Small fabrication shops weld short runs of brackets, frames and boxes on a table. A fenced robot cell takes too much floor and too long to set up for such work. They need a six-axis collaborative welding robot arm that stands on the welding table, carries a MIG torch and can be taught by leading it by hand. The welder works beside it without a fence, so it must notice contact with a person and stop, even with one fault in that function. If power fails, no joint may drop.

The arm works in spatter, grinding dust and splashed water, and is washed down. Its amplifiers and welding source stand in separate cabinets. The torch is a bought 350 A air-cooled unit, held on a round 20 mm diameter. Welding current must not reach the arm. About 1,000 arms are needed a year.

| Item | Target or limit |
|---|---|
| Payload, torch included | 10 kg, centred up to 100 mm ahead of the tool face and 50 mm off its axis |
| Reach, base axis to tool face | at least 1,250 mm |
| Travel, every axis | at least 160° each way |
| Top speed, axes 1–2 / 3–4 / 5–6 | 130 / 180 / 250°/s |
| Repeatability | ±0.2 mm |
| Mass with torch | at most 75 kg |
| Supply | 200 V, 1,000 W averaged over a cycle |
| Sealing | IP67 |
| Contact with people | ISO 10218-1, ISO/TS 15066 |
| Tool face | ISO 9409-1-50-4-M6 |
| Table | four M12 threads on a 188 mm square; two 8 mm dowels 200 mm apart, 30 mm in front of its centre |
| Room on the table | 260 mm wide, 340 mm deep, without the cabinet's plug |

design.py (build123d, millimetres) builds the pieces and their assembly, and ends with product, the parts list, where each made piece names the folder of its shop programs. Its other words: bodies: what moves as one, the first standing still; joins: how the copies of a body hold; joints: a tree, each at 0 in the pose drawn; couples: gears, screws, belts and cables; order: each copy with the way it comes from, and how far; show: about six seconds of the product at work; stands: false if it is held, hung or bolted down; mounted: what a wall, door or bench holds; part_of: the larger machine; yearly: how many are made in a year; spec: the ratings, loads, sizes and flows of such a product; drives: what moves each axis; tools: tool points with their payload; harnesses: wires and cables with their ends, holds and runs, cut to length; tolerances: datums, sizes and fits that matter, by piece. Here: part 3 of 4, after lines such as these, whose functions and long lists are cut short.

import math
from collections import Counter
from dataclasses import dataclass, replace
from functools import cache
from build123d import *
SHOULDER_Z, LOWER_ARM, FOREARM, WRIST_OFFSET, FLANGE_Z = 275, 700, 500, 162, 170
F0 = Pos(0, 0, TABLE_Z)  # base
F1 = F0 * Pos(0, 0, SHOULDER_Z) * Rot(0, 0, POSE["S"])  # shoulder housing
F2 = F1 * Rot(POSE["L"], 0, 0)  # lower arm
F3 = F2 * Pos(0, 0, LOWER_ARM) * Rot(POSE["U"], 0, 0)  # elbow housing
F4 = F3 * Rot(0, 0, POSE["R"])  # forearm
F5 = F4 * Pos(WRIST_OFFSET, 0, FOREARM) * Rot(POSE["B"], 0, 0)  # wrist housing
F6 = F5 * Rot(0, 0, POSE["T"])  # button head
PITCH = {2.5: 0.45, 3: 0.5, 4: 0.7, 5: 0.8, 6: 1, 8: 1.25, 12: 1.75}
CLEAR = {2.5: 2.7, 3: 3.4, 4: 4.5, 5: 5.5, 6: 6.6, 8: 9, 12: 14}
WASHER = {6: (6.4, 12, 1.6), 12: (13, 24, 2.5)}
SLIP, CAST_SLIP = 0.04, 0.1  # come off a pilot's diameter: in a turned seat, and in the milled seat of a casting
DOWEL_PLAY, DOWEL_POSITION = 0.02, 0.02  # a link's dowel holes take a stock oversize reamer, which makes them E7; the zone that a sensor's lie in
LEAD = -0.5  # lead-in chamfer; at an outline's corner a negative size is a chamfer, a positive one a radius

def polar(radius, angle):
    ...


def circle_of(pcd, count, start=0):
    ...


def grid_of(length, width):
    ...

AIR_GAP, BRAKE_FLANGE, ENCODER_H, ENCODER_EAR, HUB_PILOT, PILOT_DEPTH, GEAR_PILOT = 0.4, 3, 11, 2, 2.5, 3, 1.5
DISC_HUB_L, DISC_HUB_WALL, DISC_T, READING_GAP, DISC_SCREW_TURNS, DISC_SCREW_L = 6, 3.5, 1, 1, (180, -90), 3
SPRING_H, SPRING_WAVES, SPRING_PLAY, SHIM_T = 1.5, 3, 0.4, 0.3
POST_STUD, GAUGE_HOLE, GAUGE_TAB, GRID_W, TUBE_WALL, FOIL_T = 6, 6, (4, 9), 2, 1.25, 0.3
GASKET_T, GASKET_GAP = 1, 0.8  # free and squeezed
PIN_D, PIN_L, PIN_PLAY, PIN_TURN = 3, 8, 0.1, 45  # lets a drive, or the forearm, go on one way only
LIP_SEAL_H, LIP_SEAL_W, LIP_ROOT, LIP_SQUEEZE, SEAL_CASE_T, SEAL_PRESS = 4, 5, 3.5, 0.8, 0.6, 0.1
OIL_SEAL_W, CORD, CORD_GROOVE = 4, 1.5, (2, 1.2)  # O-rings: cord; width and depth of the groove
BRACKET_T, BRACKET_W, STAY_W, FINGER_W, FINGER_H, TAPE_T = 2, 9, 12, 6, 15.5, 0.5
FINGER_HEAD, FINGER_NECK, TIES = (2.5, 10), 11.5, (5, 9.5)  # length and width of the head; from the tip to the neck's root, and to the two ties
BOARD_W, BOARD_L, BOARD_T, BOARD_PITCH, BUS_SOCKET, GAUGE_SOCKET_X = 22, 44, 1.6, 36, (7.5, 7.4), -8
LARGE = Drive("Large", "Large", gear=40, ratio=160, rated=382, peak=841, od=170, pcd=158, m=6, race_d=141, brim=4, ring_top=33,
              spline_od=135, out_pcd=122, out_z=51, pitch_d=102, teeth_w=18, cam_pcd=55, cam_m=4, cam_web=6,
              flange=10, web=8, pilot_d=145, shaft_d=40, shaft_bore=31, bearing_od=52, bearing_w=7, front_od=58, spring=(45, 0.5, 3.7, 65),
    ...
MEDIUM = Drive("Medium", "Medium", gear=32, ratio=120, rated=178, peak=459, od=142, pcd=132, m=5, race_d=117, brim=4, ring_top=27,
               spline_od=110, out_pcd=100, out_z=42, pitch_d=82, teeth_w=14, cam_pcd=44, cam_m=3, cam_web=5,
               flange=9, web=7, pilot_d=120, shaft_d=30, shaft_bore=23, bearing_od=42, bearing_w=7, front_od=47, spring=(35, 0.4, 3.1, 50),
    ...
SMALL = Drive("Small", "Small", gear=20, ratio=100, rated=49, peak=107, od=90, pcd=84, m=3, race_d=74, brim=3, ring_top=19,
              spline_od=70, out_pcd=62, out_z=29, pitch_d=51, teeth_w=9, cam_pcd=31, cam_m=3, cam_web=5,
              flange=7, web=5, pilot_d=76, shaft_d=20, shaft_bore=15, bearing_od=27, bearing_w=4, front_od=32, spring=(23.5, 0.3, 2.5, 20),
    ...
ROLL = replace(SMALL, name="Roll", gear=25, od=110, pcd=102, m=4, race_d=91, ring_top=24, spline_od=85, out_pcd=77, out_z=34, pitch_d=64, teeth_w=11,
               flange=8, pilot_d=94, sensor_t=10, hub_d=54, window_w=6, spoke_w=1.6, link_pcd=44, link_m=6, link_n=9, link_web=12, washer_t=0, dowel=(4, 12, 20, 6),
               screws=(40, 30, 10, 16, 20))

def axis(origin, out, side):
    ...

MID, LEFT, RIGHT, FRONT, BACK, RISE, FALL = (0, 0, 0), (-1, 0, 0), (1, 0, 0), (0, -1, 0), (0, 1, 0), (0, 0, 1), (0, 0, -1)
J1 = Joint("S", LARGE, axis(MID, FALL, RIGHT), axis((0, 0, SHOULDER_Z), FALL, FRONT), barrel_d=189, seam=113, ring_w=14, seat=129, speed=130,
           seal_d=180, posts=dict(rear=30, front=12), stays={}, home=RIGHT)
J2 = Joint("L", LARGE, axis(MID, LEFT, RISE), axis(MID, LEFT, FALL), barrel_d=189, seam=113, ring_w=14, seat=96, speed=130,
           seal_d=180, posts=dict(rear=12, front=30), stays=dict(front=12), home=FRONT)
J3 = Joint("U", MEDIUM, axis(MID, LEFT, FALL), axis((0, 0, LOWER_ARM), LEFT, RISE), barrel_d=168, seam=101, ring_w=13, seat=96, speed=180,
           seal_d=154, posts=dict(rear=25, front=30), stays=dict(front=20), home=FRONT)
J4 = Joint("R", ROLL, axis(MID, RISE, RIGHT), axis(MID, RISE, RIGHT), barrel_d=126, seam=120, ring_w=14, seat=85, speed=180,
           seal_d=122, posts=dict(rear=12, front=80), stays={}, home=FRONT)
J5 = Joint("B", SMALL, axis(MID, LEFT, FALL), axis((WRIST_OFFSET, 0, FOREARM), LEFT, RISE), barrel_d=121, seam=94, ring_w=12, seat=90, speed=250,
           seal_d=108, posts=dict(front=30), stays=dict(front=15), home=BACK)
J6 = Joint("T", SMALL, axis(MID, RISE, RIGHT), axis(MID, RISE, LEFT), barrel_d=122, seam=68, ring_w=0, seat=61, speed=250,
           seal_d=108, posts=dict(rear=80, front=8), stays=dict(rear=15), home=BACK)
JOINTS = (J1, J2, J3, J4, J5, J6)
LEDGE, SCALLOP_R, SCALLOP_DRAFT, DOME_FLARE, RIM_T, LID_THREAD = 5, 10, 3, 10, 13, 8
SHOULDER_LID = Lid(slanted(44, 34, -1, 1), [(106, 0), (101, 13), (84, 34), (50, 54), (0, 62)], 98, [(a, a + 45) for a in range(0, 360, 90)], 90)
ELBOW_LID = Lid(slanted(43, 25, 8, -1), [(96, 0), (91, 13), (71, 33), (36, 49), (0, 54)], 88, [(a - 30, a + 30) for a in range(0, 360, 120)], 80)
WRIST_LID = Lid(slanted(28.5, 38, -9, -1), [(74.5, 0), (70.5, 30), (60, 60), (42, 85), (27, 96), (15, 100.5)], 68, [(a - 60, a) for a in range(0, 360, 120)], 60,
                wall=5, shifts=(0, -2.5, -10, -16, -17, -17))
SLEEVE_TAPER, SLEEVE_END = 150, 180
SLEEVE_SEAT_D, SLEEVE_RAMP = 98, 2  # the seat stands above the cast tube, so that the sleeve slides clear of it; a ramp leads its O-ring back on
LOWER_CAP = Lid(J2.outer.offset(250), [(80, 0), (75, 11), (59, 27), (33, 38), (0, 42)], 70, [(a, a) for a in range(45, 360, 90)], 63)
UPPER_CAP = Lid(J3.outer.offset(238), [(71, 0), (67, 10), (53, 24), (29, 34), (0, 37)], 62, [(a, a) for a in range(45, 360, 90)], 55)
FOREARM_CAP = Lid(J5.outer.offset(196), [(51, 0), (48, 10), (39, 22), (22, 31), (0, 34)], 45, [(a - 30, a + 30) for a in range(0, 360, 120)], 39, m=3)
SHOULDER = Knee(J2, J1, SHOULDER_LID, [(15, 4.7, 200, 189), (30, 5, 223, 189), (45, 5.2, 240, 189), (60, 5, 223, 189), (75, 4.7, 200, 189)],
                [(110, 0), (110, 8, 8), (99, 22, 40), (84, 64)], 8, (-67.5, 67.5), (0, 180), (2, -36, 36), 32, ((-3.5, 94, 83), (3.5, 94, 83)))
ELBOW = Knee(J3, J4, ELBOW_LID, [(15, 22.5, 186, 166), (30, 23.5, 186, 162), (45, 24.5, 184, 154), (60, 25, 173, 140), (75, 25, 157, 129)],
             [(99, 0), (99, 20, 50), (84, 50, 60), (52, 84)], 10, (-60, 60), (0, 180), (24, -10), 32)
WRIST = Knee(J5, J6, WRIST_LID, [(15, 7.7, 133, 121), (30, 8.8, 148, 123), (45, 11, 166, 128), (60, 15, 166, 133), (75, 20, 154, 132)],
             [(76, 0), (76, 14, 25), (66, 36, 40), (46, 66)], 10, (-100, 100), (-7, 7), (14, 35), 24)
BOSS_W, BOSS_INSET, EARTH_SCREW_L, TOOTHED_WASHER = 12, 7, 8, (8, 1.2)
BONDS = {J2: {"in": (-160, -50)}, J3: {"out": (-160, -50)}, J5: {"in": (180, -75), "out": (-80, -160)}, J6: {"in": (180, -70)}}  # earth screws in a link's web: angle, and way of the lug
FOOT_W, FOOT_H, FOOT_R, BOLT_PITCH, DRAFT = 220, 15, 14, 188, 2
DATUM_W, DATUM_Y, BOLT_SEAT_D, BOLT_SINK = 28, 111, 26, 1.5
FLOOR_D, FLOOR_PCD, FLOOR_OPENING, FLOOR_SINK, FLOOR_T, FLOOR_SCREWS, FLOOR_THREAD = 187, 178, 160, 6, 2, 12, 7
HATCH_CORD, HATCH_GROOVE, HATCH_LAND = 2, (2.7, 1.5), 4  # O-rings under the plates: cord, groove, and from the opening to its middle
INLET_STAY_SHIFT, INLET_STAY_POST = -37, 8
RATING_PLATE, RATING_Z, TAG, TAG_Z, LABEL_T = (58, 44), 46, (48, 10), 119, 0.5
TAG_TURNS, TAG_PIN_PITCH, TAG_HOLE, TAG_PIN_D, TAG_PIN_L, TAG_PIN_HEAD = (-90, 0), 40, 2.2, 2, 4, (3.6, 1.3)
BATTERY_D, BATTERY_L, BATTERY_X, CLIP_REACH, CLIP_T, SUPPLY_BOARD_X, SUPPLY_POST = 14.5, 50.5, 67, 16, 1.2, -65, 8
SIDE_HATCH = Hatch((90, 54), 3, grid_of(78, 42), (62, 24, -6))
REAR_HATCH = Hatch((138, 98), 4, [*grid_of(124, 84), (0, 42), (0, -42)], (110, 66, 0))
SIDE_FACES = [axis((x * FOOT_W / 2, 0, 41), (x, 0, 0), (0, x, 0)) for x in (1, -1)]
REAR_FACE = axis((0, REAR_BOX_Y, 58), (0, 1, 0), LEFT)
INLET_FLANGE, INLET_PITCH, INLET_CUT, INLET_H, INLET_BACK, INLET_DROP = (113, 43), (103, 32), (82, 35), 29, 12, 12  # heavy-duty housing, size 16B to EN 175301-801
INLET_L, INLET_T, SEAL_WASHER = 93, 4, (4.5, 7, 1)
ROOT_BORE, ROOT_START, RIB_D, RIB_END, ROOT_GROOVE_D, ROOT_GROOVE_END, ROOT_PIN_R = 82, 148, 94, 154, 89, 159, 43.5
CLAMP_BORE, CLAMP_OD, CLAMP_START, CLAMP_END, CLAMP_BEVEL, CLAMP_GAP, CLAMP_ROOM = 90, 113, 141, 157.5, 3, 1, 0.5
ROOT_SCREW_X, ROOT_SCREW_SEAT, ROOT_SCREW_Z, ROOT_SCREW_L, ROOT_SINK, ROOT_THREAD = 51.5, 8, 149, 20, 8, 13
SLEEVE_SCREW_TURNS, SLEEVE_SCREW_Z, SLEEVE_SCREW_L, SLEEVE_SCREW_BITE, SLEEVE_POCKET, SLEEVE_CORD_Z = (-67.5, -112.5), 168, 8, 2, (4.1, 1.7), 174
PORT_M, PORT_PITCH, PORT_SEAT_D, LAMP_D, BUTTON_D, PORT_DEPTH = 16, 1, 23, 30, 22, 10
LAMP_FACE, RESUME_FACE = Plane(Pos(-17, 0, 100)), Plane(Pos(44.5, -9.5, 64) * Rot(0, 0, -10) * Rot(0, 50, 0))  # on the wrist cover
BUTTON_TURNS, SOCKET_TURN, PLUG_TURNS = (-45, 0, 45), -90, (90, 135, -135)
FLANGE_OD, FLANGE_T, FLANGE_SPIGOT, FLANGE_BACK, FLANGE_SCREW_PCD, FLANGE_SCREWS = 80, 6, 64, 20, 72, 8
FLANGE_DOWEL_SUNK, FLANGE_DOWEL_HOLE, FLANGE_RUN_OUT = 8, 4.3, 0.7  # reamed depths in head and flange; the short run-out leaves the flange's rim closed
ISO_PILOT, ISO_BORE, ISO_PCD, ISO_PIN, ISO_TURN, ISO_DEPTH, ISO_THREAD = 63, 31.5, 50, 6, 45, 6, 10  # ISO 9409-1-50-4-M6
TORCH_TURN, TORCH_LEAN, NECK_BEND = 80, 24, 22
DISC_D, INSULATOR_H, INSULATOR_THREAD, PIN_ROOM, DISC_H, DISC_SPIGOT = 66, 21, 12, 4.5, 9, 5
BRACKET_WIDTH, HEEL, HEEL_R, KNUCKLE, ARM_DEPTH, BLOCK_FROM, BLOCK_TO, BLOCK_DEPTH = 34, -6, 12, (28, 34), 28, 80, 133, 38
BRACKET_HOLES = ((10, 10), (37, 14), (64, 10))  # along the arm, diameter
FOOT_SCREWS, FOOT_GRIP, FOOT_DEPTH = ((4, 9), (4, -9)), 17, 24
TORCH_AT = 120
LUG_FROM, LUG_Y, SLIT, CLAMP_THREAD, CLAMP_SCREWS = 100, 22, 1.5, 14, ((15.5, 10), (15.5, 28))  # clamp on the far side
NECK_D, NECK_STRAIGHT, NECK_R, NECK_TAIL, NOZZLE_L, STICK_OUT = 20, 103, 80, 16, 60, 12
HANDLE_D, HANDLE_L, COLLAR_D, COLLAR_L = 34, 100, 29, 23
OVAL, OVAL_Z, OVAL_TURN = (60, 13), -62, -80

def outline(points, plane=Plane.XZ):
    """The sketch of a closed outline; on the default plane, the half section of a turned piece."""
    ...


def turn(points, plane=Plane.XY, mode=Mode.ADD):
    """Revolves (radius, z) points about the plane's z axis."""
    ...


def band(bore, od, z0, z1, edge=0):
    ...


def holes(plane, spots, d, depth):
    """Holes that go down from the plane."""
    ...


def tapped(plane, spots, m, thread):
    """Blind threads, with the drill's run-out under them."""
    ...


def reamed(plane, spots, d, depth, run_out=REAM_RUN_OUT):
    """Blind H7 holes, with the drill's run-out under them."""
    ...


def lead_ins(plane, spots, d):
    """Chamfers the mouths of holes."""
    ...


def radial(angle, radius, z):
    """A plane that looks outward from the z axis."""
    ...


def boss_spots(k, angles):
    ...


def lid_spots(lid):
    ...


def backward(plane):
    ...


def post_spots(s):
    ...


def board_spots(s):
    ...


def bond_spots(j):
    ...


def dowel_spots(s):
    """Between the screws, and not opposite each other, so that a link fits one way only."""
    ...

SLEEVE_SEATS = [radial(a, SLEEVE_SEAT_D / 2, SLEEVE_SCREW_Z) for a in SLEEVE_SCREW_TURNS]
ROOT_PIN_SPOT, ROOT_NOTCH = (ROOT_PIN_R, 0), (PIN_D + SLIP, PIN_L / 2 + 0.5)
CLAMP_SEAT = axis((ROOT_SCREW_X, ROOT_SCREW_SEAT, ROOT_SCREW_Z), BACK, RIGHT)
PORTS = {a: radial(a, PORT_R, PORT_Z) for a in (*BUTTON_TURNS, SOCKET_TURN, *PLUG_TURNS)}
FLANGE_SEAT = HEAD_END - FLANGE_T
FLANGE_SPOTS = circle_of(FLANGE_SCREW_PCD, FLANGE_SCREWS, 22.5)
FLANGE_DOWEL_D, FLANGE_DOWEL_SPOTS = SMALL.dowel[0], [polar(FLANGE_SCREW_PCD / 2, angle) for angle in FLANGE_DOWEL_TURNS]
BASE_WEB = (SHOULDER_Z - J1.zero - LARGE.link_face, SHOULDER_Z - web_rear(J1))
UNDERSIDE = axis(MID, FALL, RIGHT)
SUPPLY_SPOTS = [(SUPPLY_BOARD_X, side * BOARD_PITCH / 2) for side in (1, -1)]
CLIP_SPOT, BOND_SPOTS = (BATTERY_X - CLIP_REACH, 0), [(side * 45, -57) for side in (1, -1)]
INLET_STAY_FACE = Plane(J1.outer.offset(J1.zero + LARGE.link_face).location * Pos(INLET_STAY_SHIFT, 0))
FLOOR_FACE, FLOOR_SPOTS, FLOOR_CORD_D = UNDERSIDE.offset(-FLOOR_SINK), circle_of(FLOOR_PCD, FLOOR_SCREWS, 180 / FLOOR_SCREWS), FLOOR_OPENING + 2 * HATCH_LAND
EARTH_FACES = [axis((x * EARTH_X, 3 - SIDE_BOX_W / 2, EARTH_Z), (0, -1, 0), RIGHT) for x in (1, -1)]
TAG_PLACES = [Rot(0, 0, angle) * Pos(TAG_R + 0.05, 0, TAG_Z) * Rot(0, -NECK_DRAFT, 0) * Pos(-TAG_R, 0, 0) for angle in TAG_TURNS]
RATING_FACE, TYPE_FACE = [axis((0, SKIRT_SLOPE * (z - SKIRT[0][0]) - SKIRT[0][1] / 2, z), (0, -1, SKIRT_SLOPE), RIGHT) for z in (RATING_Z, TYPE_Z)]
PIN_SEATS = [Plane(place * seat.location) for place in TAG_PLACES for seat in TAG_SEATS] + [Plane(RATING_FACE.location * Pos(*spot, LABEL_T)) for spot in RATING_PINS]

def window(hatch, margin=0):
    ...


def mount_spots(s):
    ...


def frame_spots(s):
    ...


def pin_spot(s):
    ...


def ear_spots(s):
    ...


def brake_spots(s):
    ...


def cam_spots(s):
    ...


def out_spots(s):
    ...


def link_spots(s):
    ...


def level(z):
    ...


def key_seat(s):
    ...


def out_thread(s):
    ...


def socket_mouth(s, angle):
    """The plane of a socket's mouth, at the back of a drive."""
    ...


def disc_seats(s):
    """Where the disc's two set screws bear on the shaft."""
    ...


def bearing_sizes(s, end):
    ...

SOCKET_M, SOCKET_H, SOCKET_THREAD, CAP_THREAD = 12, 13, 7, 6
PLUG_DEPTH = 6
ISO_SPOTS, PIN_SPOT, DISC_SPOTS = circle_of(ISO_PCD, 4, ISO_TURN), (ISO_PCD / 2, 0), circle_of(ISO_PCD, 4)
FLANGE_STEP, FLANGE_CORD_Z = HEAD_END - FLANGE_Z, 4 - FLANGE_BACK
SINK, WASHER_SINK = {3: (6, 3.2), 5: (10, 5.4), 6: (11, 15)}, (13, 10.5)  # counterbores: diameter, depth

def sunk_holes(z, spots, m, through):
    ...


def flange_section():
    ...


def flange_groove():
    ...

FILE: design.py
def make_tool_flange():
    """Its face is that of ISO 9409-1-50-4-M6. Two dowels in its back clock that face to the zero of T."""
    back, spots = backward(level(FLANGE_STEP - FLANGE_T)), rear_spots(FLANGE_DOWEL_SPOTS)
    with BuildPart() as flange:
        turn(flange_section())
        turn(flange_groove(), mode=Mode.SUBTRACT)
        tapped(Plane.XY, ISO_SPOTS, 6, ISO_THREAD)
        reamed(Plane.XY, [PIN_SPOT], ISO_PIN, ISO_DEPTH)
        sunk_holes(FLANGE_STEP, FLANGE_SPOTS, 3, FLANGE_T)
        reamed(back, spots, FLANGE_DOWEL_D + DOWEL_PLAY, FLANGE_DOWEL_HOLE, FLANGE_RUN_OUT)
        lead_ins(back, spots, FLANGE_DOWEL_D + DOWEL_PLAY)
    return flange.part


def disc_section(height):
    spigot = (ISO_BORE - SLIP) / 2
    return [(DISC_D / 2, height, LEAD), (DISC_D / 2, 0, LEAD), (spigot, 0), (spigot, -DISC_SPIGOT, LEAD), (0, -DISC_SPIGOT)]


def insulator_section():
    return [(0, INSULATOR_H - ISO_DEPTH), (ISO_BORE / 2, INSULATOR_H - ISO_DEPTH), (ISO_BORE / 2, INSULATOR_H, LEAD), *disc_section(INSULATOR_H)]


def make_insulator():
    """Keeps the welding current off the arm: the two sets of screws don't meet."""
    with BuildPart() as insulator:
        turn(insulator_section())
        holes(level(INSULATOR_H), ISO_SPOTS, *WASHER_SINK)
        holes(level(INSULATOR_H), ISO_SPOTS, CLEAR[6], INSULATOR_H)
        tapped(level(INSULATOR_H), circle_of(ISO_PCD, 4, TORCH_TURN), 5, INSULATOR_THREAD)
        holes(backward(Plane.XY), [PIN_SPOT], ISO_PIN + 0.1, PIN_ROOM)
    return insulator.part


def adapter_section():
    return [(0, DISC_H), *disc_section(DISC_H)]


def make_adapter_disc():
    with BuildPart() as disc:
        turn(adapter_section())
        sunk_holes(DISC_H, DISC_SPOTS, 5, DISC_H)
        holes(level(DISC_H), FOOT_SCREWS, 6, DISC_H + DISC_SPIGOT)
    return disc.part


FOOT_Z = INSULATOR_H + DISC_H
ARM_FRAME = Pos(KNUCKLE[0], 0, KNUCKLE[1]) * Rot(0, -TORCH_LEAN, 0)  # x along the bracket's arm, z toward the work
BLOCK_END = Plane(ARM_FRAME * Plane.YZ.offset(BLOCK_TO).location)


def on_arm(along, depth, *rounding):
    point = (ARM_FRAME * Pos(along, 0, depth)).position
    return (point.X, point.Z, *rounding)


def bracket_outline():
    sole = FOOT_Z + FOOT_DEPTH
    x, z = on_arm(0, ARM_DEPTH)
    crook = x + (sole - z) / math.tan(math.radians(TORCH_LEAN))
    return [(HEEL, FOOT_Z), (KNUCKLE[0], FOOT_Z), (*KNUCKLE, 4), on_arm(BLOCK_TO, 0), on_arm(BLOCK_TO, BLOCK_DEPTH), on_arm(BLOCK_FROM, BLOCK_DEPTH),
            on_arm(BLOCK_FROM, ARM_DEPTH, 4), (crook, sole, 10), (HEEL, sole, 2)]


def make_torch_bracket():
    with BuildPart() as bracket:
        extrude(outline(bracket_outline()), BRACKET_WIDTH / 2, both=True)
        with BuildSketch(Plane((HEEL, 0, 0))):  # round heel
            RectangleRounded(2 * BLOCK_TO, BRACKET_WIDTH, HEEL_R, align=(Align.MIN, Align.CENTER))
        extrude(amount=2 * BLOCK_TO, mode=Mode.INTERSECT)
        side = Plane.XZ.offset(BRACKET_WIDTH / 2)
        for along, d in BRACKET_HOLES:
            holes(side, [on_arm(along, ARM_DEPTH / 2)], d, BRACKET_WIDTH)
        with Locations(ARM_FRAME * Pos(LUG_FROM, 0, 0)):
            Box(BLOCK_TO - LUG_FROM, LUG_Y, BLOCK_DEPTH, align=Align.MIN)
        holes(Plane(ARM_FRAME).offset(BLOCK_DEPTH), [(TORCH_AT, 0)], NECK_D, BLOCK_DEPTH)
        with Locations(ARM_FRAME * Pos(TORCH_AT - SLIT / 2, 0, 0)):
            Box(SLIT, LUG_Y, BLOCK_DEPTH, align=Align.MIN, mode=Mode.SUBTRACT)
        holes(BLOCK_END, CLAMP_SCREWS, *SINK[5])
        holes(BLOCK_END, CLAMP_SCREWS, CLEAR[5], BLOCK_TO - TORCH_AT)
        tapped(BLOCK_END.offset(TORCH_AT - BLOCK_TO), CLAMP_SCREWS, 5, CLAMP_THREAD)
        holes(level(FOOT_Z + FOOT_GRIP), FOOT_SCREWS, CLEAR[6], FOOT_GRIP)
        holes(level(FOOT_Z + FOOT_GRIP + SINK[6][1]), FOOT_SCREWS, *SINK[6])
    return bracket.part


NOZZLE_FRAME = Pos(-NECK_R, 0, NECK_STRAIGHT) * Rot(0, -NECK_BEND, 0) * Pos(NECK_R, 0, NECK_TAIL)
GAS_BORE, TIP_D, WIRE_D = 10, 7, 1.2


def make_torch_handle():
    with BuildPart() as handle:
        turn([(GAS_BORE / 2, BLOCK_DEPTH), (NECK_D / 2, BLOCK_DEPTH, LEAD), (NECK_D / 2, 0), (HANDLE_D / 2, 0, -2), (HANDLE_D / 2, 20 - HANDLE_L, 60), (COLLAR_D / 2, -HANDLE_L), (GAS_BORE / 2, -HANDLE_L)])
    return handle.part


def make_torch_plate():
    """The oval plate on the handle."""
    with BuildPart() as plate:
        turn(band(HANDLE_D, HANDLE_D + 2 * LABEL_T, -HANDLE_L, 0), axis(MID, RISE, LEFT))
        with BuildSketch(radial(OVAL_TURN, 0, OVAL_Z)):
            Ellipse(OVAL[0] / 2, OVAL[1] / 2)
        extrude(amount=HANDLE_D, mode=Mode.INTERSECT)
    return plate.part


def make_torch_collar():
    with BuildPart() as collar:
        turn(band(2 * WIRE_D, COLLAR_D, -HANDLE_L - COLLAR_L, -HANDLE_L, LEAD))
    return collar.part


def make_torch_neck():
    with BuildPart() as neck:
        with BuildLine(Plane.XZ):
            straight = Line((0, BLOCK_DEPTH), (0, NECK_STRAIGHT))
            bend = JernArc(straight @ 1, straight % 1, NECK_R, NECK_BEND)
            Line(bend @ 1, bend @ 1 + (bend % 1) * NECK_TAIL)
        with BuildSketch(level(BLOCK_DEPTH)):
            Circle(NECK_D / 2)
            Circle(GAS_BORE / 2, mode=Mode.SUBTRACT)
        sweep()
    return neck.part


def make_gas_nozzle():
    r = NECK_D / 2
    with BuildPart() as nozzle:
        turn([(r - 2, 0), (r, 0, LEAD), (r, NOZZLE_L - 20, 30), (r - 2.5, NOZZLE_L), (r - 3.5, NOZZLE_L), (r - 2, NOZZLE_L - 20)])
    return nozzle.part


def make_contact_tip():
    """Gas diffuser, tip and the wire's end."""
    end = NOZZLE_L + STICK_OUT
    with BuildPart() as tip:
        turn([(0, 15), (GAS_BORE / 2 - 1, 15), (GAS_BORE / 2 - 1, 0), (GAS_BORE / 2 + 1, 0), (GAS_BORE / 2 + 1, 25), (TIP_D / 2, 28), (TIP_D / 2, NOZZLE_L - 2, -2),
              (WIRE_D / 2, NOZZLE_L - 2), (WIRE_D / 2, end), (0, end)])
        for angle in range(0, 360, 90):
            holes(radial(angle + 45, GAS_BORE, 10), [(0, 0)], 2.5, GAS_BORE - 2)
    return tip.part


# ================================================================ bill of materials
WHITE, BLUE, CASTING, BAR, SHEET, NBR = "#f1f0ec paint", "#1c55a6 plastic", "aluminium A356", "aluminium 6061-T6", "steel DC01", "rubber NBR"
LIDS = {"Shoulder cover": SHOULDER_LID, "Elbow cover": ELBOW_LID, "Wrist cover": WRIST_LID, "Shoulder cap": LOWER_CAP, "Elbow cap": UPPER_CAP, "Forearm cap": FOREARM_CAP}
RINGS = {J1: "Shoulder ring", J2: "Shoulder ring", J3: "Elbow ring", J4: "Forearm ring", J5: "Wrist ring"}
TRACKS = {J1: "Shoulder track", J2: "Shoulder track", J3: "Elbow track", J4: "Forearm track", J5: "Wrist track", J6: "Head track"}
SEALS = {j: "Forearm joint seal" if j is J4 else f"{j.drive.name} joint seal" for j in JOINTS}
BRIDGES = {SHOULDER: "Shoulder plug bridge", ELBOW: "Elbow plug bridge", WRIST: "Wrist plug bridge"}
MOTORS = {LARGE: (4.3, 1200), MEDIUM: (2.4, 500), SMALL: (0.7, 200)}  # lasting torque in N m, and watts; through a gear of 70% they give 485, 203 and 49 N m
GEARS = {LARGE: 382, MEDIUM: 178, ROLL: 87, SMALL: 49}  # rated N m
BRAKES = {LARGE: 5, MEDIUM: 2.5, SMALL: 0.8}  # N m: three times what the level arm and its payload send back through the gear
SLEEVE_CORD, FLANGE_CORD, FLOOR_CORD = SLEEVE_SEAT_D - 0.5, 61.5, FLOOR_CORD_D - HATCH_CORD  # bores of the O-rings
PIECES = {}


def made(name, material, finish, **more):
    PIECES[name] = {"folder": name.lower().replace(" ", "_"), "material": material, "finish": finish, **more}


def bought(name, what, material, finish, **more):
    PIECES[name] = {"bought": what, "material": material, "finish": finish, **more}


def xyz(vector):
    return [round(value, 5) for value in vector]


def thread(d, z0, z1, at=(0, 0), male=False, pitch=None):
    return {"male": male, "d": d, "pitch": pitch or PITCH[d], "from": [*at, z0], "to": [*at, z1]}


def list_gear(s):
    """The pieces of a drive that go by the size of its gear."""
    size = s.name
    made(f"{size} drive frame", BAR, "aluminium")
    made(f"{size} motor shaft", "alloy steel 42CrMo4", "steel")
    made(f"{size} torque sensor", "alloy steel 42CrMo4", "steel")
    if s.washer_t:
        made(f"{size} washer ring", "spring steel", "blackened steel")
    made(f"{size} grease gasket", NBR, "black rubber")
    made(f"{size} cable tube", "acetal (POM)", "white plastic")
    gear = f"strain wave reducer {s.gear}, {s.ratio} to 1, {GEARS[s]} N m, high-torque hat type with crossed roller bearing"
    bought(f"{size} flexspline", gear, "steel", "steel")
    bought(f"{size} output bearing race", gear, "steel", "steel")
    bought(f"{size} circular spline", gear, "steel", "blackened steel", threads=[thread(s.m, s.out_z, s.out_z - out_thread(s), spot) for spot in out_spots(s)])
    bought(f"{size} wave generator", gear, "steel", "steel")
    bought(f"{size} gear O-ring", f"ORING {s.race_d + 2}x{CORD}", NBR, "black rubber")
    bought(f"{size} gauge foil", f"strain gauge foil {s.hub_d} mm, two 1 kilohm full bridges matched to steel, two thermistors, with screened leads", "polyimide", "#c8842a plastic", grams=1)


def list_motor(s):
    """The pieces that go by the size of its motor."""
    size = s.name
    made(f"{size} rotor hub", "aluminium 7075-T6", "aluminium")
    made(f"{size} cable bracket", SHEET, "zinc steel")
    made(f"{size} cable stay", SHEET, "zinc steel")
    motor = f"frameless AC servo motor {s.stator_od} x {s.stack}, {MOTORS[s][0]} N m, 200 V {MOTORS[s][1]} W"
    stack, copper, rotor = {LARGE: (549, 370, 367), MEDIUM: (255, 250, 177), SMALL: (115, 75, 60)}[s]
    bought(f"{size} stator", motor, "steel", "dark grey paint", grams=stack)
    bought(f"{size} winding", motor, "copper", "copper", grams=copper)
    bought(f"{size} motor lead", motor, "PA6", "black plastic", grams=3)
    bought(f"{size} rotor", motor, "steel", "nickel", grams=rotor)
    brake = f"flat spring-applied holding brake {s.brake_od} mm, {BRAKES[s]} N m, 24 V {round(s.brake_od / 9)} W"
    bought(f"{size} brake core", brake, "steel", "zinc steel", threads=[thread(3, s.brake_rear, s.frame_end + 2, spot) for spot in post_spots(s) + ear_spots(s)])
    bought(f"{size} brake coil", brake, "copper", "copper")
    bought(f"{size} brake armature", brake, "steel", "blackened steel")
    bought(f"{size} brake disc", brake, "steel", "#5a4636 paint")
    bought(f"{size} brake hub", brake, "steel", "steel")
    encoder = f"inductive absolute multiturn kit encoder, 20 bit, bore {s.disc_d}, RS-485, 12 V 0.5 W"
    bought(f"{size} encoder", encoder, "aluminium", "black paint")
    bought(f"{size} encoder disc", encoder, "aluminium", "aluminium",
           threads=[thread(3, 0, 0) | {"from": xyz(seat.offset(DISC_HUB_WALL).origin), "to": xyz(seat.origin)} for seat in disc_seats(s)])
    for end in ("front", "rear"):
        for ring in ("inner", "outer"):
            bought(f"{size} {end} bearing {ring} ring", "thin section ball bearing {} x {} x {}".format(*bearing_sizes(s, end)), "steel", "steel")
    (bore, sheet, free, newtons), od = s.spring, s.bearing_od - SPRING_PLAY
    bought(f"{size} wave spring", f"wave spring washer {od} x {bore} x {sheet}, {free} high when free, {newtons} N", "spring steel", "blackened steel", flexible=True)
    bought(f"{size} shim", f"hardened shim washer {bore} x {od} x {SHIM_T}", "spring steel", "steel")
    bought(f"{size} oil seal", f"rotary shaft seal {s.track_d} x {s.seal_od} x {OIL_SEAL_W}, FKM", "rubber FKM", "#5b3a29 plastic")
    bought(f"{size} dowel", f"hardened dowel pin {s.dowel[0]} m6 x {s.dowel[1]}, steel, ISO 8734", "steel", "steel")
    bought(f"{size} key", f"parallel key DIN 6885 A {s.key[0]} x {s.key[0]} x {s.key[1]}", "steel", "steel")
    bought(f"{size} circlip", f"shaft circlip DIN 471 {s.shaft_d} x {s.clip[0]}", "spring steel", "blackened steel", flexible=True)
    bought(f"{size} snap ring", f"shaft snap ring WR {s.front_d} x {s.snap[0]}, flat wire", "spring steel", "blackened steel", flexible=True)


def list_pieces():
    for name in ("Base", "Shoulder housing", "Lower arm", "Elbow housing", "Forearm", "Wrist housing", "Button head", *LIDS):
        made(name, CASTING, WHITE)
    for name in (*LIDS, "Inlet"):
        made(f"{name} gasket", NBR, "black rubber")
    for name in RINGS.values():
        made(name, "silicone", BLUE)
    for j in JOINTS:
        made(TRACKS[j], "stainless steel 304", "stainless steel")
        seal = f"axial shaft seal {j.seal_d - 2 * LIP_SEAL_H} x {j.seal_d}, low friction, FKM in a stainless case"
        bought(SEALS[j], seal, "rubber FKM", "black rubber")
        bought(f"{SEALS[j]} case", seal, "stainless steel", "stainless steel")
    for name in BRIDGES.values():
        made(name, "aluminium 5052-H32", "aluminium")
    made("Forearm hub", "aluminium 7075-T6", "aluminium")
    made("Forearm clamp", "aluminium 7075-T6", "aluminium")
    made("Forearm sleeve", BAR, WHITE)
    made("Side plate", SHEET, "black paint")
    made("Connector plate", SHEET, "black paint")
    made("Floor plate", SHEET, "zinc steel")
    made("Rating plate", "aluminium 5052-H32", "aluminium")
    made("Type plate", "aluminium 5052-H32", "aluminium")
    made("Neck tag", "aluminium 5052-H32", "aluminium")
    made("Sensor board", "FR4", "green")
    made("End sensor board", "FR4", "green")
    made("Supply board", "FR4", "green")
    made("Tool flange", "stainless steel 303", "stainless steel")
    made("Insulator", "phenolic laminate", "black plastic")
    for name in ("Adapter disc", "Torch bracket"):
        made(name, BAR, "aluminium")
    for s in GEARS:
        list_gear(s)
    for s in MOTORS:
        list_motor(s)
    fine = [thread(PORT_M, 0, -PORT_DEPTH, male=True, pitch=PORT_PITCH)]
    bought("Button", "sealed piezo push button M16 x 1, 24 V 0.2 A, IP67", "aluminium", "black paint", threads=fine)
    bought("Button face", "sealed piezo push button M16 x 1, 24 V 0.2 A, IP67", "stainless steel", "stainless steel")
    bought("Resume button", "sealed piezo push button M16 x 1, steel bezel, 24 V 0.2 A, IP67", "stainless steel", "stainless steel", threads=fine)
    bought("Resume button face", "sealed piezo push button M16 x 1, steel bezel, 24 V 0.2 A, IP67", "stainless steel", "stainless steel")
    for name in ("Button", "Resume button"):
        bought(f"{name} insert", PIECES[name]["bought"], "PBT-GF30", "black plastic")
    bought("Status lamp", "green LED dome lamp M16 x 1, 24 V 0.5 W, IP67", "PC", "#35e08a plastic", threads=fine)
    bought("Tool socket", "M12 panel socket, 5 pins, A-coded, IP67", "brass", "nickel", threads=[*fine, thread(SOCKET_M, SOCKET_H, SOCKET_H - SOCKET_THREAD, pitch=PORT_PITCH)])
    bought("Socket cap", "sealing screw cap M12 x 1", "brass", "brass", threads=[thread(SOCKET_M, 0, -CAP_THREAD, male=True, pitch=PORT_PITCH)])
    bought("Port plug", "sealing screw plug M16 x 1, hexagon head", "brass", "brass", threads=[thread(PORT_M, 0, -PLUG_DEPTH, male=True, pitch=PORT_PITCH)])
    inlet = "heavy-duty bulkhead connector 16B, modular, IP67: 20 crimp pins 500 V 16 A, 6 kV impulse, for 0.14 to 4 mm2, 72 signal crimp pins 4 A for 0.08 to 0.5 mm2, and earth"
    bought("Inlet", inlet, "aluminium", "grey paint")
    bought("Inlet insert", inlet, "PC", "grey plastic")
    bought("Inlet lever", inlet, "steel", "zinc steel")
    bought("Battery", "lithium cell ER14505 with leads, 3.6 V 2.4 Ah", "steel", "#5a3d8a plastic", grams=19)
    bought("Battery clip", f"nylon P-clip {BATTERY_D} mm", "PA6", "white plastic")
    bought("Finger tape", f"self-fusing silicone tape, {FINGER_NECK + TAPE_T:g} wide", "silicone", "black rubber")
    bought("Tag pin", f"grooved pin {TAG_PIN_D} x {TAG_PIN_L}, round head, steel, ISO 8746", "steel", "blackened steel")
    bought("Earth screw", f"socket head earth screw M4 x {EARTH_SCREW_L} with captive toothed washer", "steel", "zinc steel",
           threads=[thread(4, 0, TOOTHED_WASHER[1] - EARTH_SCREW_L, male=True)])
    torch = "MIG robot torch, 350 A, air-cooled, 22 degree neck"
    bought("Torch body", torch, "PA6-GF30", "black plastic", grams=420)
    bought("Torch plate", torch, "aluminium", "aluminium")
    bought("Torch collar", torch, "aluminium", "aluminium")
    bought("Torch neck", torch, "copper", "#c9aaa0 paint")
    bought("Gas nozzle", torch, "brass", "brass")
    bought("Contact tip", torch, "copper", "copper")
    bought("Sealing washer", "bonded seal M4, 4.5 x 7 x 1, nitrile", "steel", "zinc steel")
    bought("Sleeve O-ring", f"ORING {SLEEVE_CORD}x{CORD}", NBR, "black rubber")
    bought("Flange O-ring", f"ORING {FLANGE_CORD}x{CORD}", NBR, "black rubber")
    bought("Floor plate O-ring", f"ORING {FLOOR_CORD}x{HATCH_CORD}", NBR, "black rubber")
    for name, hatch in (("Side plate", SIDE_HATCH), ("Connector plate", REAR_HATCH)):
        girth = window(hatch, HATCH_LAND).wire().length
        bought(f"{name} O-ring", f"nitrile O-ring, cord {HATCH_CORD} mm, bore {girth / math.pi - HATCH_CORD:.0f} when round", NBR, "black rubber")
    standards = {"Set screw": f"ISO4026 M4x{SLEEVE_SCREW_L}", "Encoder set screw": f"ISO4026 M3x{DISC_SCREW_L}", "Clocking pin": f"ISO2338 {PIN_D}x{PIN_L}", "Flange pin": "ISO2338 6x10",
                 "Insulator washer": "ISO7089 M6", "Anchor washer": "ISO7089 M12"}
    PIECES.update({name: {"bought": standard, "finish": "zinc steel"} for name, standard in standards.items()})
    PIECES["Anchor bolt"] = {"bought": "ISO4762 M12x35", "finish": "zinc steel", "hosted": True}


list_pieces()

# ================================================================ places and order of assembly
LINKS = ("base", "shoulder", "lower arm", "elbow", "forearm", "wrist", "head")
PLACES, BODIES, JOINS, LUGS, FINGERS, DRIVE_COPIES = {}, {link: [] for link in LINKS}, [], {}, {}, {j: {} for j in JOINTS}

@dataclass
class Site:
    """A frame on one of the bodies."""

    body: str
    frame: Location

    def at(site, place):
        return Site(site.body, site.frame * (place.location if isinstance(place, Plane) else place))

    def point(site, *point):
        return xyz((site.frame * Pos(*point)).position)

    def way(site, direction=RISE):
        return xyz((site.frame * Pos(*direction)).position - site.frame.position)

    def fit(site, name, place=Location()):
        """Sets one more copy of a piece here, and gives its name."""
        PLACES.setdefault(name, []).append(site.at(place).frame)
        copy = f"{name}-{len(PLACES[name])}"
        BODIES.setdefault(site.body, []).append(copy)
        return copy

    def put(site, copies, travel, direction=RISE):
        return {"put": [copies] if isinstance(copies, str) else copies, "from": site.way(direction), "travel": travel}

    def lead(site, copy, *moves):
        return {"put": [copy], "path": [site.way(move) for move in moves]}

    def screw(site, m, length, spots, z=0):  # class 12.9 in the joints; all go in with thread locker
        name = f"Screw M{m}x{length}"
        PIECES[name] = {"bought": f"ISO4762 M{m}x{length}", "finish": "zinc steel"}
        return site.put([site.fit(name, Pos(*spot, z)) for spot in spots], length + 2)

    def stand_off(site, spots, height):
        name = f"Standoff M3x{height}"
        bought(name, f"threaded spacer M3 x {height} with stud", "brass", "brass",
               threads=[thread(3, 0, -POST_STUD, male=True), thread(3, height, height - POST_STUD)])
        return site.put([site.fit(name, Pos(*spot)) for spot in spots], POST_STUD + 2)

    def earth(site, name, spot, out):
        """An earth screw on a bare, machined face of a casting; out is the way that its lug's wire leaves."""
        screw = site.fit("Earth screw", Pos(*spot))
        LUGS[name] = {"on": screw, "by": "ring M4", "at": site.point(*spot, 0), "out": site.way(out), "row": site.way(), "after": screw, "fitted_in_place": True}
        return site.put(screw, EARTH_SCREW_L + 2)


SITES = BASE, SHOULDER_SITE, ARM_SITE, ELBOW_SITE, FOREARM_SITE, WRIST_SITE, HEAD_SITE = [Site(*pair) for pair in zip(LINKS, (F0, F1, F2, F3, F4, F5, F6))]
HOUSING_OF = dict(zip(JOINTS, (SHOULDER_SITE, SHOULDER_SITE, ELBOW_SITE, ELBOW_SITE, WRIST_SITE, WRIST_SITE)))
LINK_OF = dict(zip(JOINTS, (BASE, ARM_SITE, ARM_SITE, FOREARM_SITE, FOREARM_SITE, HEAD_SITE)))
FLANGE = HEAD_SITE.at(Pos(0, 0, FLANGE_Z))
MOUNT = FLANGE.at(Rot(0, 0, TORCH_TURN))
TORCH = MOUNT.at(ARM_FRAME * Pos(TORCH_AT, 0, 0))
UNDER_WEB = BASE.at(UNDERSIDE.offset(-BASE_WEB[0]))
INLET = BASE.at(REAR_FACE).at(Pos(0, -INLET_DROP, GASKET_GAP + REAR_HATCH.thickness))
WRIST_TOP = WRIST_SITE.at(WRIST_LID.face.offset(GASKET_GAP))


def stator_side(j):
    return HOUSING_OF[j].at(j.inner.offset(j.zero))


def output_side(j):
    return LINK_OF[j].at(j.outer.offset(j.zero))


def rear_deck(j):
    """Where the standoffs stand at the back of a drive."""
    return stator_side(j).at(backward(level(j.drive.brake_rear)))


def rear_spots(spots):
    """Places of a drive, as seen from its back."""
    return [(x, -y) for x, y, *_ in spots]


def front_deck(j):
    """Where they stand on the link's web."""
    return output_side(j).at(level(j.drive.link_face))


def join(a, b, how):
    JOINS.append([a, b, how])
    return a


def first(copy):
    return {"put": [copy]}


def group(name, steps):
    return {"group": name, "steps": steps}


def build_drive(j):
    """One actuator, on the bench."""
    s, fixed, out, named = j.drive, stator_side(j), output_side(j), DRIVE_COPIES[j]
    fast = Site(f"{j.name} rotor", fixed.frame)

    def fit(site, part, place=Location()):
        size = s.name if f"{s.name} {part}" in PIECES else s.motor
        named[part] = site.fit(f"{size} {part}", place)
        return named[part]

    def bearing(end, z):
        outer = fit(fixed, f"{end} bearing outer ring", level(z))
        return [join(outer, frame, "glue") if end == "front" else outer, join(fit(fast, f"{end} bearing inner ring", level(z)), shaft, "press")]

    frame, shaft, hub, sensor = fit(fixed, "drive frame"), fit(fast, "motor shaft"), fit(fast, "rotor hub"), fit(out, "torque sensor")
    far = s.hub_top - s.rear
    return [
        first(frame),
        fixed.put(join(fit(fixed, "oil seal", level(s.oil_seal_z)), frame, "press"), 30),
        group(f"{j.name} shaft", [first(shaft), fixed.put(bearing("front", s.front_z), far, FALL), fixed.put(fit(fast, "snap ring", level(s.front_z - s.snap[0])), far, FALL)]),
        fixed.put(f"@{j.name} shaft", far),
        fixed.put(fit(fixed, "shim", level(s.rib_z - SHIM_T)), far, FALL),
        fixed.put(fit(fixed, "wave spring", level(s.step_z)), far, FALL),
        fixed.put(bearing("rear", -s.web), far, FALL),
        fixed.lead(fit(fast, "key", key_seat(s)), (s.key[0], 0, 0), (0, 0, s.rear)),
        fixed.put([join(fit(fixed, "stator"), frame, "glue"), fit(fixed, "winding"), fit(fixed, "motor lead")], far, FALL),
        group(f"{j.name} rotor", [first(hub), fixed.put(join(fit(fast, "rotor"), hub, "glue"), 40, FALL)]),
        fixed.put(f"@{j.name} rotor", far, FALL),
        fixed.put([fit(fixed, "brake core"), fit(fixed, "brake coil"), fit(fixed, "brake armature"), fit(fast, "brake disc"), fit(fast, "brake hub")], 40, FALL),
        fixed.at(backward(level(s.brake_rear))).screw(3, 10, brake_spots(s)),
        fixed.put(fit(fast, "circlip", level(s.clip_z - s.clip[0])), 30, FALL),
        fixed.put(fit(fast, "encoder disc"), 20, FALL),
        *[seat.put(seat.fit("Encoder set screw", level(DISC_SCREW_L)), 6) for seat in map(fast.at, disc_seats(s))],
        fixed.put(fit(fixed, "encoder"), 20, FALL),
        rear_deck(j).screw(3, 6, rear_spots(ear_spots(s)), ENCODER_EAR),
        fixed.put(fit(fixed, "gear O-ring", level(CORD_GROOVE[1] / 2)), s.out_z),
        fixed.put([fit(fixed, "flexspline"), fit(fixed, "output bearing race"), fit(out, "circular spline"), fit(fast, "wave generator")], s.out_z),
        fixed.screw(s.m, s.screws[1], frame_spots(s), s.ring_top),
        fast.screw(s.cam_m, s.screws[2], cam_spots(s), s.cam_z + s.cam_web),
        group(f"{j.name} sensor", [first(sensor), out.put(join(fit(out, "gauge foil"), sensor, "glue"), 20),
                                   out.put(join(fit(out, "grease gasket", level(s.out_z + (GASKET_GAP - GASKET_T) / 2)), sensor, "glue"), 20, FALL),
                                   out.put(join(fit(out, "oil seal", backward(level(s.nose_seal_z))), sensor, "press"), 20, FALL),
                                   out.put([join(fit(out, "dowel", Pos(*spot, s.dowel_z)), sensor, "press") for spot in dowel_spots(s)], 20)]),
        out.put(f"@{j.name} sensor", 20),
        out.screw(s.m, s.screws[3], out_spots(s), s.sensor_face),
        out.put(join(fit(out, "cable tube"), sensor, "press"), far + 5),
    ]


def tape_finger(name, holder, tip, s):
    """The site is a finger's tip, with x toward the bundle."""
    tape = join(tip.fit("Finger tape"), holder, "glue")
    FINGERS[name] = tape, tip.at(Pos(BRACKET_T / 2 + s.bundle_r, 0, 0))
    return {"put": [tape], "in_place": "wound"}


def fit_stay(j, name, deck, s, height):
    """It comes in beside the axis, and slides out to its standoffs."""
    stay = DRIVE_COPIES[j]["stay"] = deck.fit(f"{s.motor} cable stay", level(height))
    reach, aside = s.stay
    return [deck.stand_off(post_spots(s), height), deck.lead(stay, (0, 0, 3), (reach - 0.8 * s.post_r - 12, 0, 0), (0, 0, 70)),
            tape_finger(name, stay, deck.at(axis((-reach, aside, height + BRACKET_T / 2), LEFT, RISE)), j.drive)]


def fit_bracket(j, deck, side):
    """B has no rear bracket: its bundle goes on past T's, to a stay on T's standoffs."""
    if side not in j.posts:
        return []
    s, height, steps = j.drive, j.brackets[side], []
    if side in j.stays:
        name, site = ("B rear", deck.at(Pos(2 * post_spots(s)[0][0], 0) * Rot(0, 0, 180))) if side == "rear" else (f"{j.name} stay", deck)
        steps = fit_stay(j, name, site, s, j.stays[side])
    bracket = DRIVE_COPIES[j][f"{side} bracket"] = deck.fit(f"{s.motor} cable bracket", level(height))
    return [*steps, deck.at(level(height - j.posts[side])).stand_off(post_spots(s), j.posts[side]), deck.put(bracket, 60), deck.screw(3, 6, post_spots(s), height + BRACKET_T),
            tape_finger(f"{j.name} {side}", bracket, deck.at(Pos(-s.bundle_r - BRACKET_T / 2, 0, height + FINGER_H)), s)]


def fill_housing(name, knee):
    """A housing takes its rings and its two drives."""
    site = HOUSING_OF[knee.first]
    housing = site.fit(name)
    steps = [first(housing)]
    for j in sorted((knee.first, knee.second), key=JOINTS.index):
        s, fixed = j.drive, stator_side(j)
        if j.ring_w:
            steps.append(fixed.put(join(site.fit(RINGS[j], j.inner.offset(j.seam - j.ring_w)), housing, "glue"), 40))
        steps += [fixed.put(join(fixed.fit("Clocking pin", Pos(*pin_spot(s), -s.flange - PIN_L / 2)), housing, "press"), 30),
                  group(f"{j.name} drive", build_drive(j) + fit_bracket(j, rear_deck(j), "rear")), fixed.put(f"@{j.name} drive", 170),
                  fixed.screw(s.m, s.screws[0], mount_spots(s), s.ring_top),
                  fixed.put(join(site.fit(TRACKS[j], j.inner.offset(j.track_z)), housing, "glue"), 120)]
    return group(site.body, steps)


def fit_joint_seal(j, link):
    seat = LINK_OF[j].at(backward(j.outer.offset(j.mouth + LIP_SEAL_W)))
    return [join(seat.fit(f"{SEALS[j]} case"), link, "press"), seat.fit(SEALS[j])]


def sealed_link(name, *joints):
    link = LINK_OF[joints[0]].fit(name)
    return [first(link), *[output_side(j).put(fit_joint_seal(j, link), 50, FALL) for j in joints]]


def close_joint(j):
    """The link is screwed to the sensor, and takes its board and its cable bracket. The two dowels alone bear 1.3 times the gear's peak torque."""
    s, deck = j.drive, front_deck(j)
    board = DRIVE_COPIES[j]["board"] = deck.fit("End sensor board" if j is J6 else "Sensor board", Pos(s.board_x, 0, s.board_post))
    washer = [deck.put(deck.fit(f"{s.name} washer ring"), 70)] if s.washer_t else []
    return [*washer, deck.screw(s.link_m, s.screws[4], link_spots(s), s.washer_t), deck.stand_off(board_spots(s), s.board_post),
            deck.lead(board, (0, 0, 3), (-s.board_x, 0, 0), (0, 0, 60)), deck.screw(3, 6, board_spots(s), s.board_post + BOARD_T), *fit_bracket(j, deck, "front")]


def earth_link(j):
    return [front_deck(j).earth(f"{LINK_OF[j].body} earth {use}", spot, (*polar(1, way), 0)) for (use, (_, way)), spot in zip(BONDS[j].items(), bond_spots(j))]


def fill_mouth(knee):
    """A housing's two earth screws and its plug bridge."""
    mouth = HOUSING_OF[knee.first].at(knee.lid.face)
    earths = [mouth.earth(f"{mouth.body} earth {use}", spot, (*polar(-1, angle), 0)) for use, spot, angle in zip(("in", "out"), boss_spots(knee, knee.earths), knee.earths)]
    return [*earths, mouth.put(mouth.fit(BRIDGES[knee]), 30), mouth.screw(4, 8, boss_spots(knee, knee.bridge), BRACKET_T)]


def fit_gasket(site, name):
    return site.put(site.fit(f"{name} gasket", level((GASKET_GAP - GASKET_T) / 2)), 40)


def close_hatch(site, name, spots, thickness, m, length):
    return [site.put(site.fit(f"{name} O-ring", level(-HATCH_GROOVE[1] / 2)), 40), site.put(site.fit(name), 40), site.screw(m, length, spots, thickness)]


def close_lid(site, name):
    lid = LIDS[name]
    mouth = site.at(lid.face)
    return [fit_gasket(mouth, name), mouth.put(mouth.fit(name, level(GASKET_GAP)), 40), mouth.screw(lid.m, 12, lid_spots(lid), GASKET_GAP + LEDGE)]


def fit_port(site, *names):
    return site.put([site.fit(name) for name in names], PORT_DEPTH + 5)


def build_forearm():
    """The hub is wired while it is open; then the forearm slides over the harness's tail, and is clamped under its raised sleeve."""
    site = FOREARM_SITE
    hub, sleeve, cord = site.fit("Forearm hub"), site.fit("Forearm sleeve"), site.fit("Sleeve O-ring", level(SLEEVE_CORD_Z))
    seal = fit_joint_seal(J4, sleeve)
    steps = [group("hub", [first(hub), site.put(join(site.fit("Clocking pin", Pos(*ROOT_PIN_SPOT, ROOT_START - PIN_L / 2)), hub, "press"), 30)]),
             site.put("@hub", 30), *close_joint(J4), *fill_mouth(ELBOW),
             group("sleeve", [first(sleeve), site.put(cord, 20), site.put(seal, 20, FALL)]),
             group("forearm", [*sealed_link("Forearm", J5), site.put("@sleeve", 40, FALL)]), site.put("@forearm", 120)]
    halves = [site.at(Rot(0, 0, angle)) for angle in (0, 180)]
    clamping = [half.put(join(join(half.fit("Forearm clamp"), hub, "clamp"), "Forearm-1", "clamp"), CLAMP_OD / 2, BACK) for half in halves]
    clamping += [half.at(CLAMP_SEAT).screw(4, ROOT_SCREW_L, [(0, 0)]) for half in halves]
    pushed_up = {copy: site.way((0, 0, SLEEVE_END - J4.mouth - 5)) for copy in (sleeve, cord, *seal)}
    steps += [{**step, "aside": pushed_up} for step in clamping]
    return steps + [site.at(seat).put(site.fit("Set screw", seat.offset(SLEEVE_SCREW_L - SLEEVE_SCREW_BITE)), 12) for seat in SLEEVE_SEATS]


def build_head():
    """The flange's dowels are pressed in on the bench; the flange shuts them in."""
    steps = sealed_link("Button head", J6)
    dowels = [join(HEAD_SITE.fit("Small dowel", Pos(*spot, FLANGE_SEAT - FLANGE_DOWEL_SUNK)), "Button head-1", "press") for spot in FLANGE_DOWEL_SPOTS]
    return group("head", [*steps, HEAD_SITE.put(dowels, 20)])


def equip_base():
    deck, rear, relief = UNDER_WEB, BASE.at(REAR_FACE), BASE.at(INLET_STAY_FACE)
    clip, cell = deck.fit("Battery clip", Pos(*CLIP_SPOT)), deck.fit("Battery", Pos(BATTERY_X, 0, BATTERY_D / 2 + CLIP_T) * Rot(90, 0, 0))
    return [
        deck.stand_off(SUPPLY_SPOTS, SUPPLY_POST), deck.put(deck.fit("Supply board", Pos(SUPPLY_BOARD_X, 0, SUPPLY_POST) * Rot(0, 0, 180)), 50),
        deck.screw(3, 6, SUPPLY_SPOTS, SUPPLY_POST + BOARD_T),
        group("battery", [first(clip), deck.put(join(cell, clip, "clamp"), BATTERY_L, (0, 1, 0))]), deck.put("@battery", 60), deck.screw(4, 10, [CLIP_SPOT], 2 * CLIP_T),
        *fit_stay(J1, "S stay", relief, SMALL, INLET_STAY_POST), relief.screw(3, 6, post_spots(SMALL), INLET_STAY_POST + BRACKET_T),
        *close_hatch(rear, "Connector plate", REAR_HATCH.screws, REAR_HATCH.thickness, 4, 10),
        fit_gasket(INLET.at(level(-GASKET_GAP)), "Inlet"), INLET.put([INLET.fit("Inlet"), *[INLET.fit("Inlet lever", Rot(0, 0, angle)) for angle in (0, 180)]], 20),
        INLET.put([INLET.fit("Sealing washer", Pos(*spot, INLET_T)) for spot in grid_of(*INLET_PITCH)], 30), INLET.screw(4, 10, grid_of(*INLET_PITCH), INLET_T + SEAL_WASHER[2]),
        INLET.put(INLET.fit("Inlet insert"), 50),
        *[deck.earth(f"base earth {use}", spot, way) for use, spot, way in zip(("in", "out"), BOND_SPOTS, (FRONT, RIGHT))],
    ]


def close_covers():
    top, wrist = WRIST_TOP, WRIST_SITE.at(WRIST_LID.face)
    steps = close_hatch(BASE.at(FLOOR_FACE), "Floor plate", FLOOR_SPOTS, FLOOR_T, 3, 8)
    for face in SIDE_FACES:
        steps += close_hatch(BASE.at(face), "Side plate", SIDE_HATCH.screws, SIDE_HATCH.thickness, 4, 8)
    for site, name in ((SHOULDER_SITE, "Shoulder cover"), (ARM_SITE, "Shoulder cap"), (ARM_SITE, "Elbow cap"), (ELBOW_SITE, "Elbow cover"), (FOREARM_SITE, "Forearm cap")):
        steps += close_lid(site, name)
    return [*steps, fit_gasket(wrist, "Wrist cover"),
            group("wrist cover", [first(top.fit("Wrist cover")), fit_port(top.at(LAMP_FACE), "Status lamp"), fit_port(top.at(RESUME_FACE), "Resume button", "Resume button face", "Resume button insert")]),
            top.put("@wrist cover", 50), top.screw(WRIST_LID.m, 12, lid_spots(WRIST_LID), LEDGE)]


def label_and_anchor():
    steps = [front.put(join(front.fit(name), "Base-1", "glue"), 20) for name, front in (("Rating plate", BASE.at(RATING_FACE)), ("Type plate", BASE.at(TYPE_FACE)))]
    steps += [neck.put(join(neck.fit("Neck tag"), "Base-1", "glue"), 20, RIGHT) for neck in map(BASE.at, TAG_PLACES)]
    steps += [seat.put(join(seat.fit("Tag pin"), "Base-1", "press"), 10) for seat in map(BASE.at, PIN_SEATS)]
    steps += [site.put(site.fit("Earth screw"), 10) for site in map(BASE.at, EARTH_FACES)]
    for x, y in grid_of(BOLT_PITCH, BOLT_PITCH):
        seat = BASE.at(Pos(x, y, FOOT_H - BOLT_SINK))
        steps += [seat.lead(seat.fit(name, level(z)), (0, 0, 40), (0, y, 0)) for name, z in (("Anchor washer", 0), ("Anchor bolt", WASHER[12][2]))]
    return steps


def fit_flange_and_torch():
    flange, sunk = FLANGE.fit("Tool flange"), FLANGE.at(level(INSULATOR_H - WASHER_SINK[1]))
    body, nozzle = TORCH.fit("Torch body"), TORCH.at(NOZZLE_FRAME)
    return [
        group("flange", [first(flange), FLANGE.put(FLANGE.fit("Flange O-ring", level(FLANGE_CORD_Z)), 10, FALL)]),
        FLANGE.put("@flange", 30), FLANGE.screw(3, 10, FLANGE_SPOTS, FLANGE_STEP - SINK[3][1]),  # class 12.9, tightened crosswise to 1.8 N m
        FLANGE.put(join(FLANGE.fit("Flange pin", Pos(*PIN_SPOT, -ISO_DEPTH)), flange, "press"), 15),  # m6 in H7 is a tap fit, and the insulator keeps it in
        FLANGE.put(FLANGE.fit("Insulator"), 15), sunk.put([sunk.fit("Insulator washer", Pos(*spot)) for spot in ISO_SPOTS], 15), sunk.screw(6, 20, ISO_SPOTS, WASHER[6][2]),
        MOUNT.put(MOUNT.fit("Adapter disc", level(INSULATOR_H)), 15), MOUNT.screw(5, 14, DISC_SPOTS, FOOT_Z - SINK[5][1]),
        MOUNT.put(join(MOUNT.fit("Torch bracket"), body, "clamp"), 20), MOUNT.screw(6, 30, FOOT_SCREWS, FOOT_Z + FOOT_GRIP),
        TORCH.put([body, TORCH.fit("Torch plate"), TORCH.fit("Torch collar")], 50, FALL), MOUNT.at(BLOCK_END).screw(5, 20, CLAMP_SCREWS, -SINK[5][1]),
        TORCH.put([TORCH.fit("Torch neck"), nozzle.fit("Gas nozzle"), nozzle.fit("Contact tip")], 20),
    ]


ORDER = [
    *sealed_link("Base", J1), fill_housing("Shoulder housing", SHOULDER), BASE.put("@shoulder", 120), *close_joint(J1), *equip_base(),
    group("lower arm", sealed_link("Lower arm", J2, J3)), ARM_SITE.put("@lower arm", 90, LEFT), *close_joint(J2),
    fill_housing("Elbow housing", ELBOW), ARM_SITE.put("@elbow", 90, RIGHT), *close_joint(J3), *fill_mouth(SHOULDER), *earth_link(J2), *earth_link(J3),
    *build_forearm(),
    fill_housing("Wrist housing", WRIST), FOREARM_SITE.put("@wrist", 60, RIGHT), *close_joint(J5), *earth_link(J5),
    build_head(), HEAD_SITE.put("@head", 60), *close_joint(J6), *fill_mouth(WRIST), *earth_link(J6),
    *[fit_port(HEAD_SITE.at(PORTS[angle]), "Button", "Button face", "Button insert") for angle in BUTTON_TURNS],
    fit_port(HEAD_SITE.at(PORTS[SOCKET_TURN]), "Tool socket"), fit_port(HEAD_SITE.at(PORTS[SOCKET_TURN].offset(SOCKET_H)), "Socket cap"),
    *[fit_port(HEAD_SITE.at(PORTS[angle]), "Port plug") for angle in PLUG_TURNS],
    *close_covers(), *label_and_anchor(), *fit_flange_and_torch(),
]

# ================================================================ wiring
# The cabinet holds the six servo amplifiers, the brake outputs and the two-channel stop circuit, which cuts both motor power and brake supply.
# Inlet pins 1 to 18: 200 V three-phase, an amplifier a motor; 4.4 A to S and L, 2.6 A to U, 1.4 A to R, B and T.
#     The phases switch at the DC link's voltage, up to 400 V in braking; the inlet's power module is rated 500 V, and the Micro-Fit plugs behind it 600 V.
# 19 and 20: the motors' earth, one wire to a pin. Both lead to a welded splice in shrink sleeve, just behind the stay, from which each motor has its own wire.
# 21 to 32: the 24 V brakes, an output and a return each, 0.5 A at most. Without current the brakes hold.
# 33 to 47: 24 V to the supply board (0.5 A fuse), the four buttons, the lamp and the tool socket. The board's 12 V feeds the encoders and the sensor boards
#     in two chains of 0.3 A; the 3.6 V cell keeps the encoders' turn counts.
# 48 to 71: eight screened pairs, their screens earthed in the cabinet: one from each encoder to its own amplifier, and the two torque buses.
# The inlet's contacts are crimped and clicked into the insert on the bench; the harness goes in through the housing, and is tied close behind it.
# The castings' earth passes no plug inside the arm: 1.5 mm2, one wire to a lug and one lug to a screw, on bare faces; 0.05 ohm to the head.
# Each link has a harness of its own, threaded as the arm grows; they part at plugs on the bridges under the three covers. All wires are insulated for 600 V.
# Through a joint the wires lie loose and greased, without a cover, and fill under half of the tube, so that each twists about its own axis.
#     They are tied dry, twice a side, with the joint on its home marks, which is the middle of its travel. 218 mm or more lie between the ties:
#     830 degrees a metre at most, where the screened pairs bear 1000 (those through S, 900) and the wires 1600 or more.
MOTOR_WIRE = {LARGE: ("AWG20", 4.4), MEDIUM: ("AWG24", 2.6), ROLL: ("AWG24", 1.4), SMALL: ("AWG24", 1.4)}
EARTH_WIRE, SPLICE_WIRE, SPLICE_PINS = "1.5 mm2", "1 mm2", 2
GAUGE_CABLE = {"kind": "5x0.03 screened PTFE cable", "d": 1.8}
PAIR, INLET_PAIR = {"kind": "2x0.05 screened robot cable 600 V", "d": 1.8}, {"kind": "2x0.08 screened robot cable 600 V", "d": 2}
CUT_LENGTHS = {  # free length of the run that leads to each hold or end
    "S bar": 75, "S board in": 105, "S board out": 75, "S brake": 100, "S converters": 125, "S encoder": 85, "S front": 75, "S motor": 95, "S rear root": 220,
    "S stay": 40, "L bar": 105, "L board in": 105, "L board out": 105, "L brake": 95, "L converters": 120, "L encoder": 75, "L front": 150, "L motor": 105,
    "L rear root": 235, "U bar": 90, "U board in": 95, "U board out": 105, "U brake": 90, "U converters": 105, "U encoder": 75, "U front": 135, "U motor": 85,
    "U rear root": 220, "U stay": 510, "R board in": 112, "R board out": 115, "R brake": 65, "R converters": 90, "R encoder": 70, "R motor": 70, "R rear root": 218,
    "B board in": 85, "B board out": 90, "B brake": 120, "B converters": 75, "B encoder": 110, "B front": 90, "B motor": 100, "B rear root": 222, "B stay": 265,
    "T board in": 50, "T brake": 60, "T converters": 75, "T encoder": 100, "T motor": 50, "T rear root": 218, "backup": 130, "base earth in": 50, "base earth out": 45,
    "button 1": 55, "button 2": 50, "button 3": 55, "cell plug": 50, "cover plug": 115, "cover socket": 15, "cover socket tie": 65, "elbow earth in": 90,
    "elbow earth out": 85, "elbow power plug": 20, "elbow power plug tie": 90, "elbow power socket": 20, "elbow power socket tie": 90, "elbow signals plug": 23,
    "elbow signals plug tie": 100, "elbow signals socket": 23, "elbow signals socket tie": 85, "feeder": 655, "forearm earth in": 65, "forearm earth out": 105,
    "head earth in": 65, "lamp": 80, "lower arm earth in": 115, "lower arm earth out": 120, "motor earths": 25, "post": 110, "resume": 90, "shoulder controls plug": 23,
    "shoulder controls plug tie": 95, "shoulder controls socket": 23, "shoulder controls socket tie": 100, "shoulder data plug": 23, "shoulder data plug tie": 100,
    "shoulder data socket": 23, "shoulder data socket tie": 110, "shoulder earth in": 100, "shoulder earth out": 95, "shoulder power plug": 20,
    "shoulder power plug tie": 85, "shoulder power socket": 20, "shoulder power socket tie": 95, "supply in": 100, "supply out": 115, "tool": 55, "wrist earth in": 75,
    "wrist earth out": 90, "wrist signals plug": 15, "wrist signals plug tie": 110, "wrist signals socket": 15, "wrist signals socket tie": 75,
}

PLUG_PAIRS = {  # plug, housing, rib of its bridge, and the harnesses before and behind it
    "shoulder power": ("Micro-Fit 2x12", SHOULDER, 0, "Base", "Lower arm"),
    "shoulder data": ("DF11 2x12", SHOULDER, 1, "Base", "Lower arm"),
    "shoulder controls": ("DF11 2x7", SHOULDER, 2, "Base", "Lower arm"),
    "elbow power": ("Micro-Fit 2x6", ELBOW, 0, "Lower arm", "Forearm"),
    "elbow signals": ("DF11 2x15", ELBOW, 1, "Lower arm", "Forearm"),
    "wrist signals": ("DF11 2x9", WRIST, 0, "Forearm", "Head"),
    "cover": ("DF11 2x2", WRIST, 1, "Forearm", "Wrist cover"),
}
PLUG_RISE = {"Micro-Fit": 3.7, "DF11": 2.9}  # from the rib to the middle of a plug
WAYS = {"power": ("shoulder power", "elbow power"), "data": ("shoulder data", "elbow signals", "wrist signals"),
        "head": ("shoulder controls", "elbow signals", "wrist signals"), "cover": ("shoulder controls", "elbow signals", "cover")}
TORCH_CABLE_D, TORCH_CABLE = 28, ((196, -58), (229, -152), (258, -278), (261, -432), (218, -536), (149, -614))


def run(start, end, points, **more):
    return {"via": [start, CUT_LENGTHS[end], *points, end], **more}


def site_run(site, start, end, *points, **more):
    return run(start, end, [site.point(*point) for point in points], **more)


def plug(j, part, kind, angle):
    mouth = stator_side(j).at(socket_mouth(j.drive, angle))
    return {"on": DRIVE_COPIES[j][part], "by": kind, "at": mouth.point(*MID), "out": mouth.way(), "row": mouth.way((0, 1, 0)), "fitted_in_place": True, "keyed": f"sleeve marked {j.name}"}


def board_plug(copy, reference):
    return {"board": copy, "ref": reference, "fitted_in_place": True}


def port_lugs(copy, site):
    return {"on": copy, "by": "solder", "at": site.point(0, 0, -PORT_DEPTH), "out": site.way(FALL), "row": site.way((0, 1, 0)), "pitch": 2 if "socket" in copy else 5}
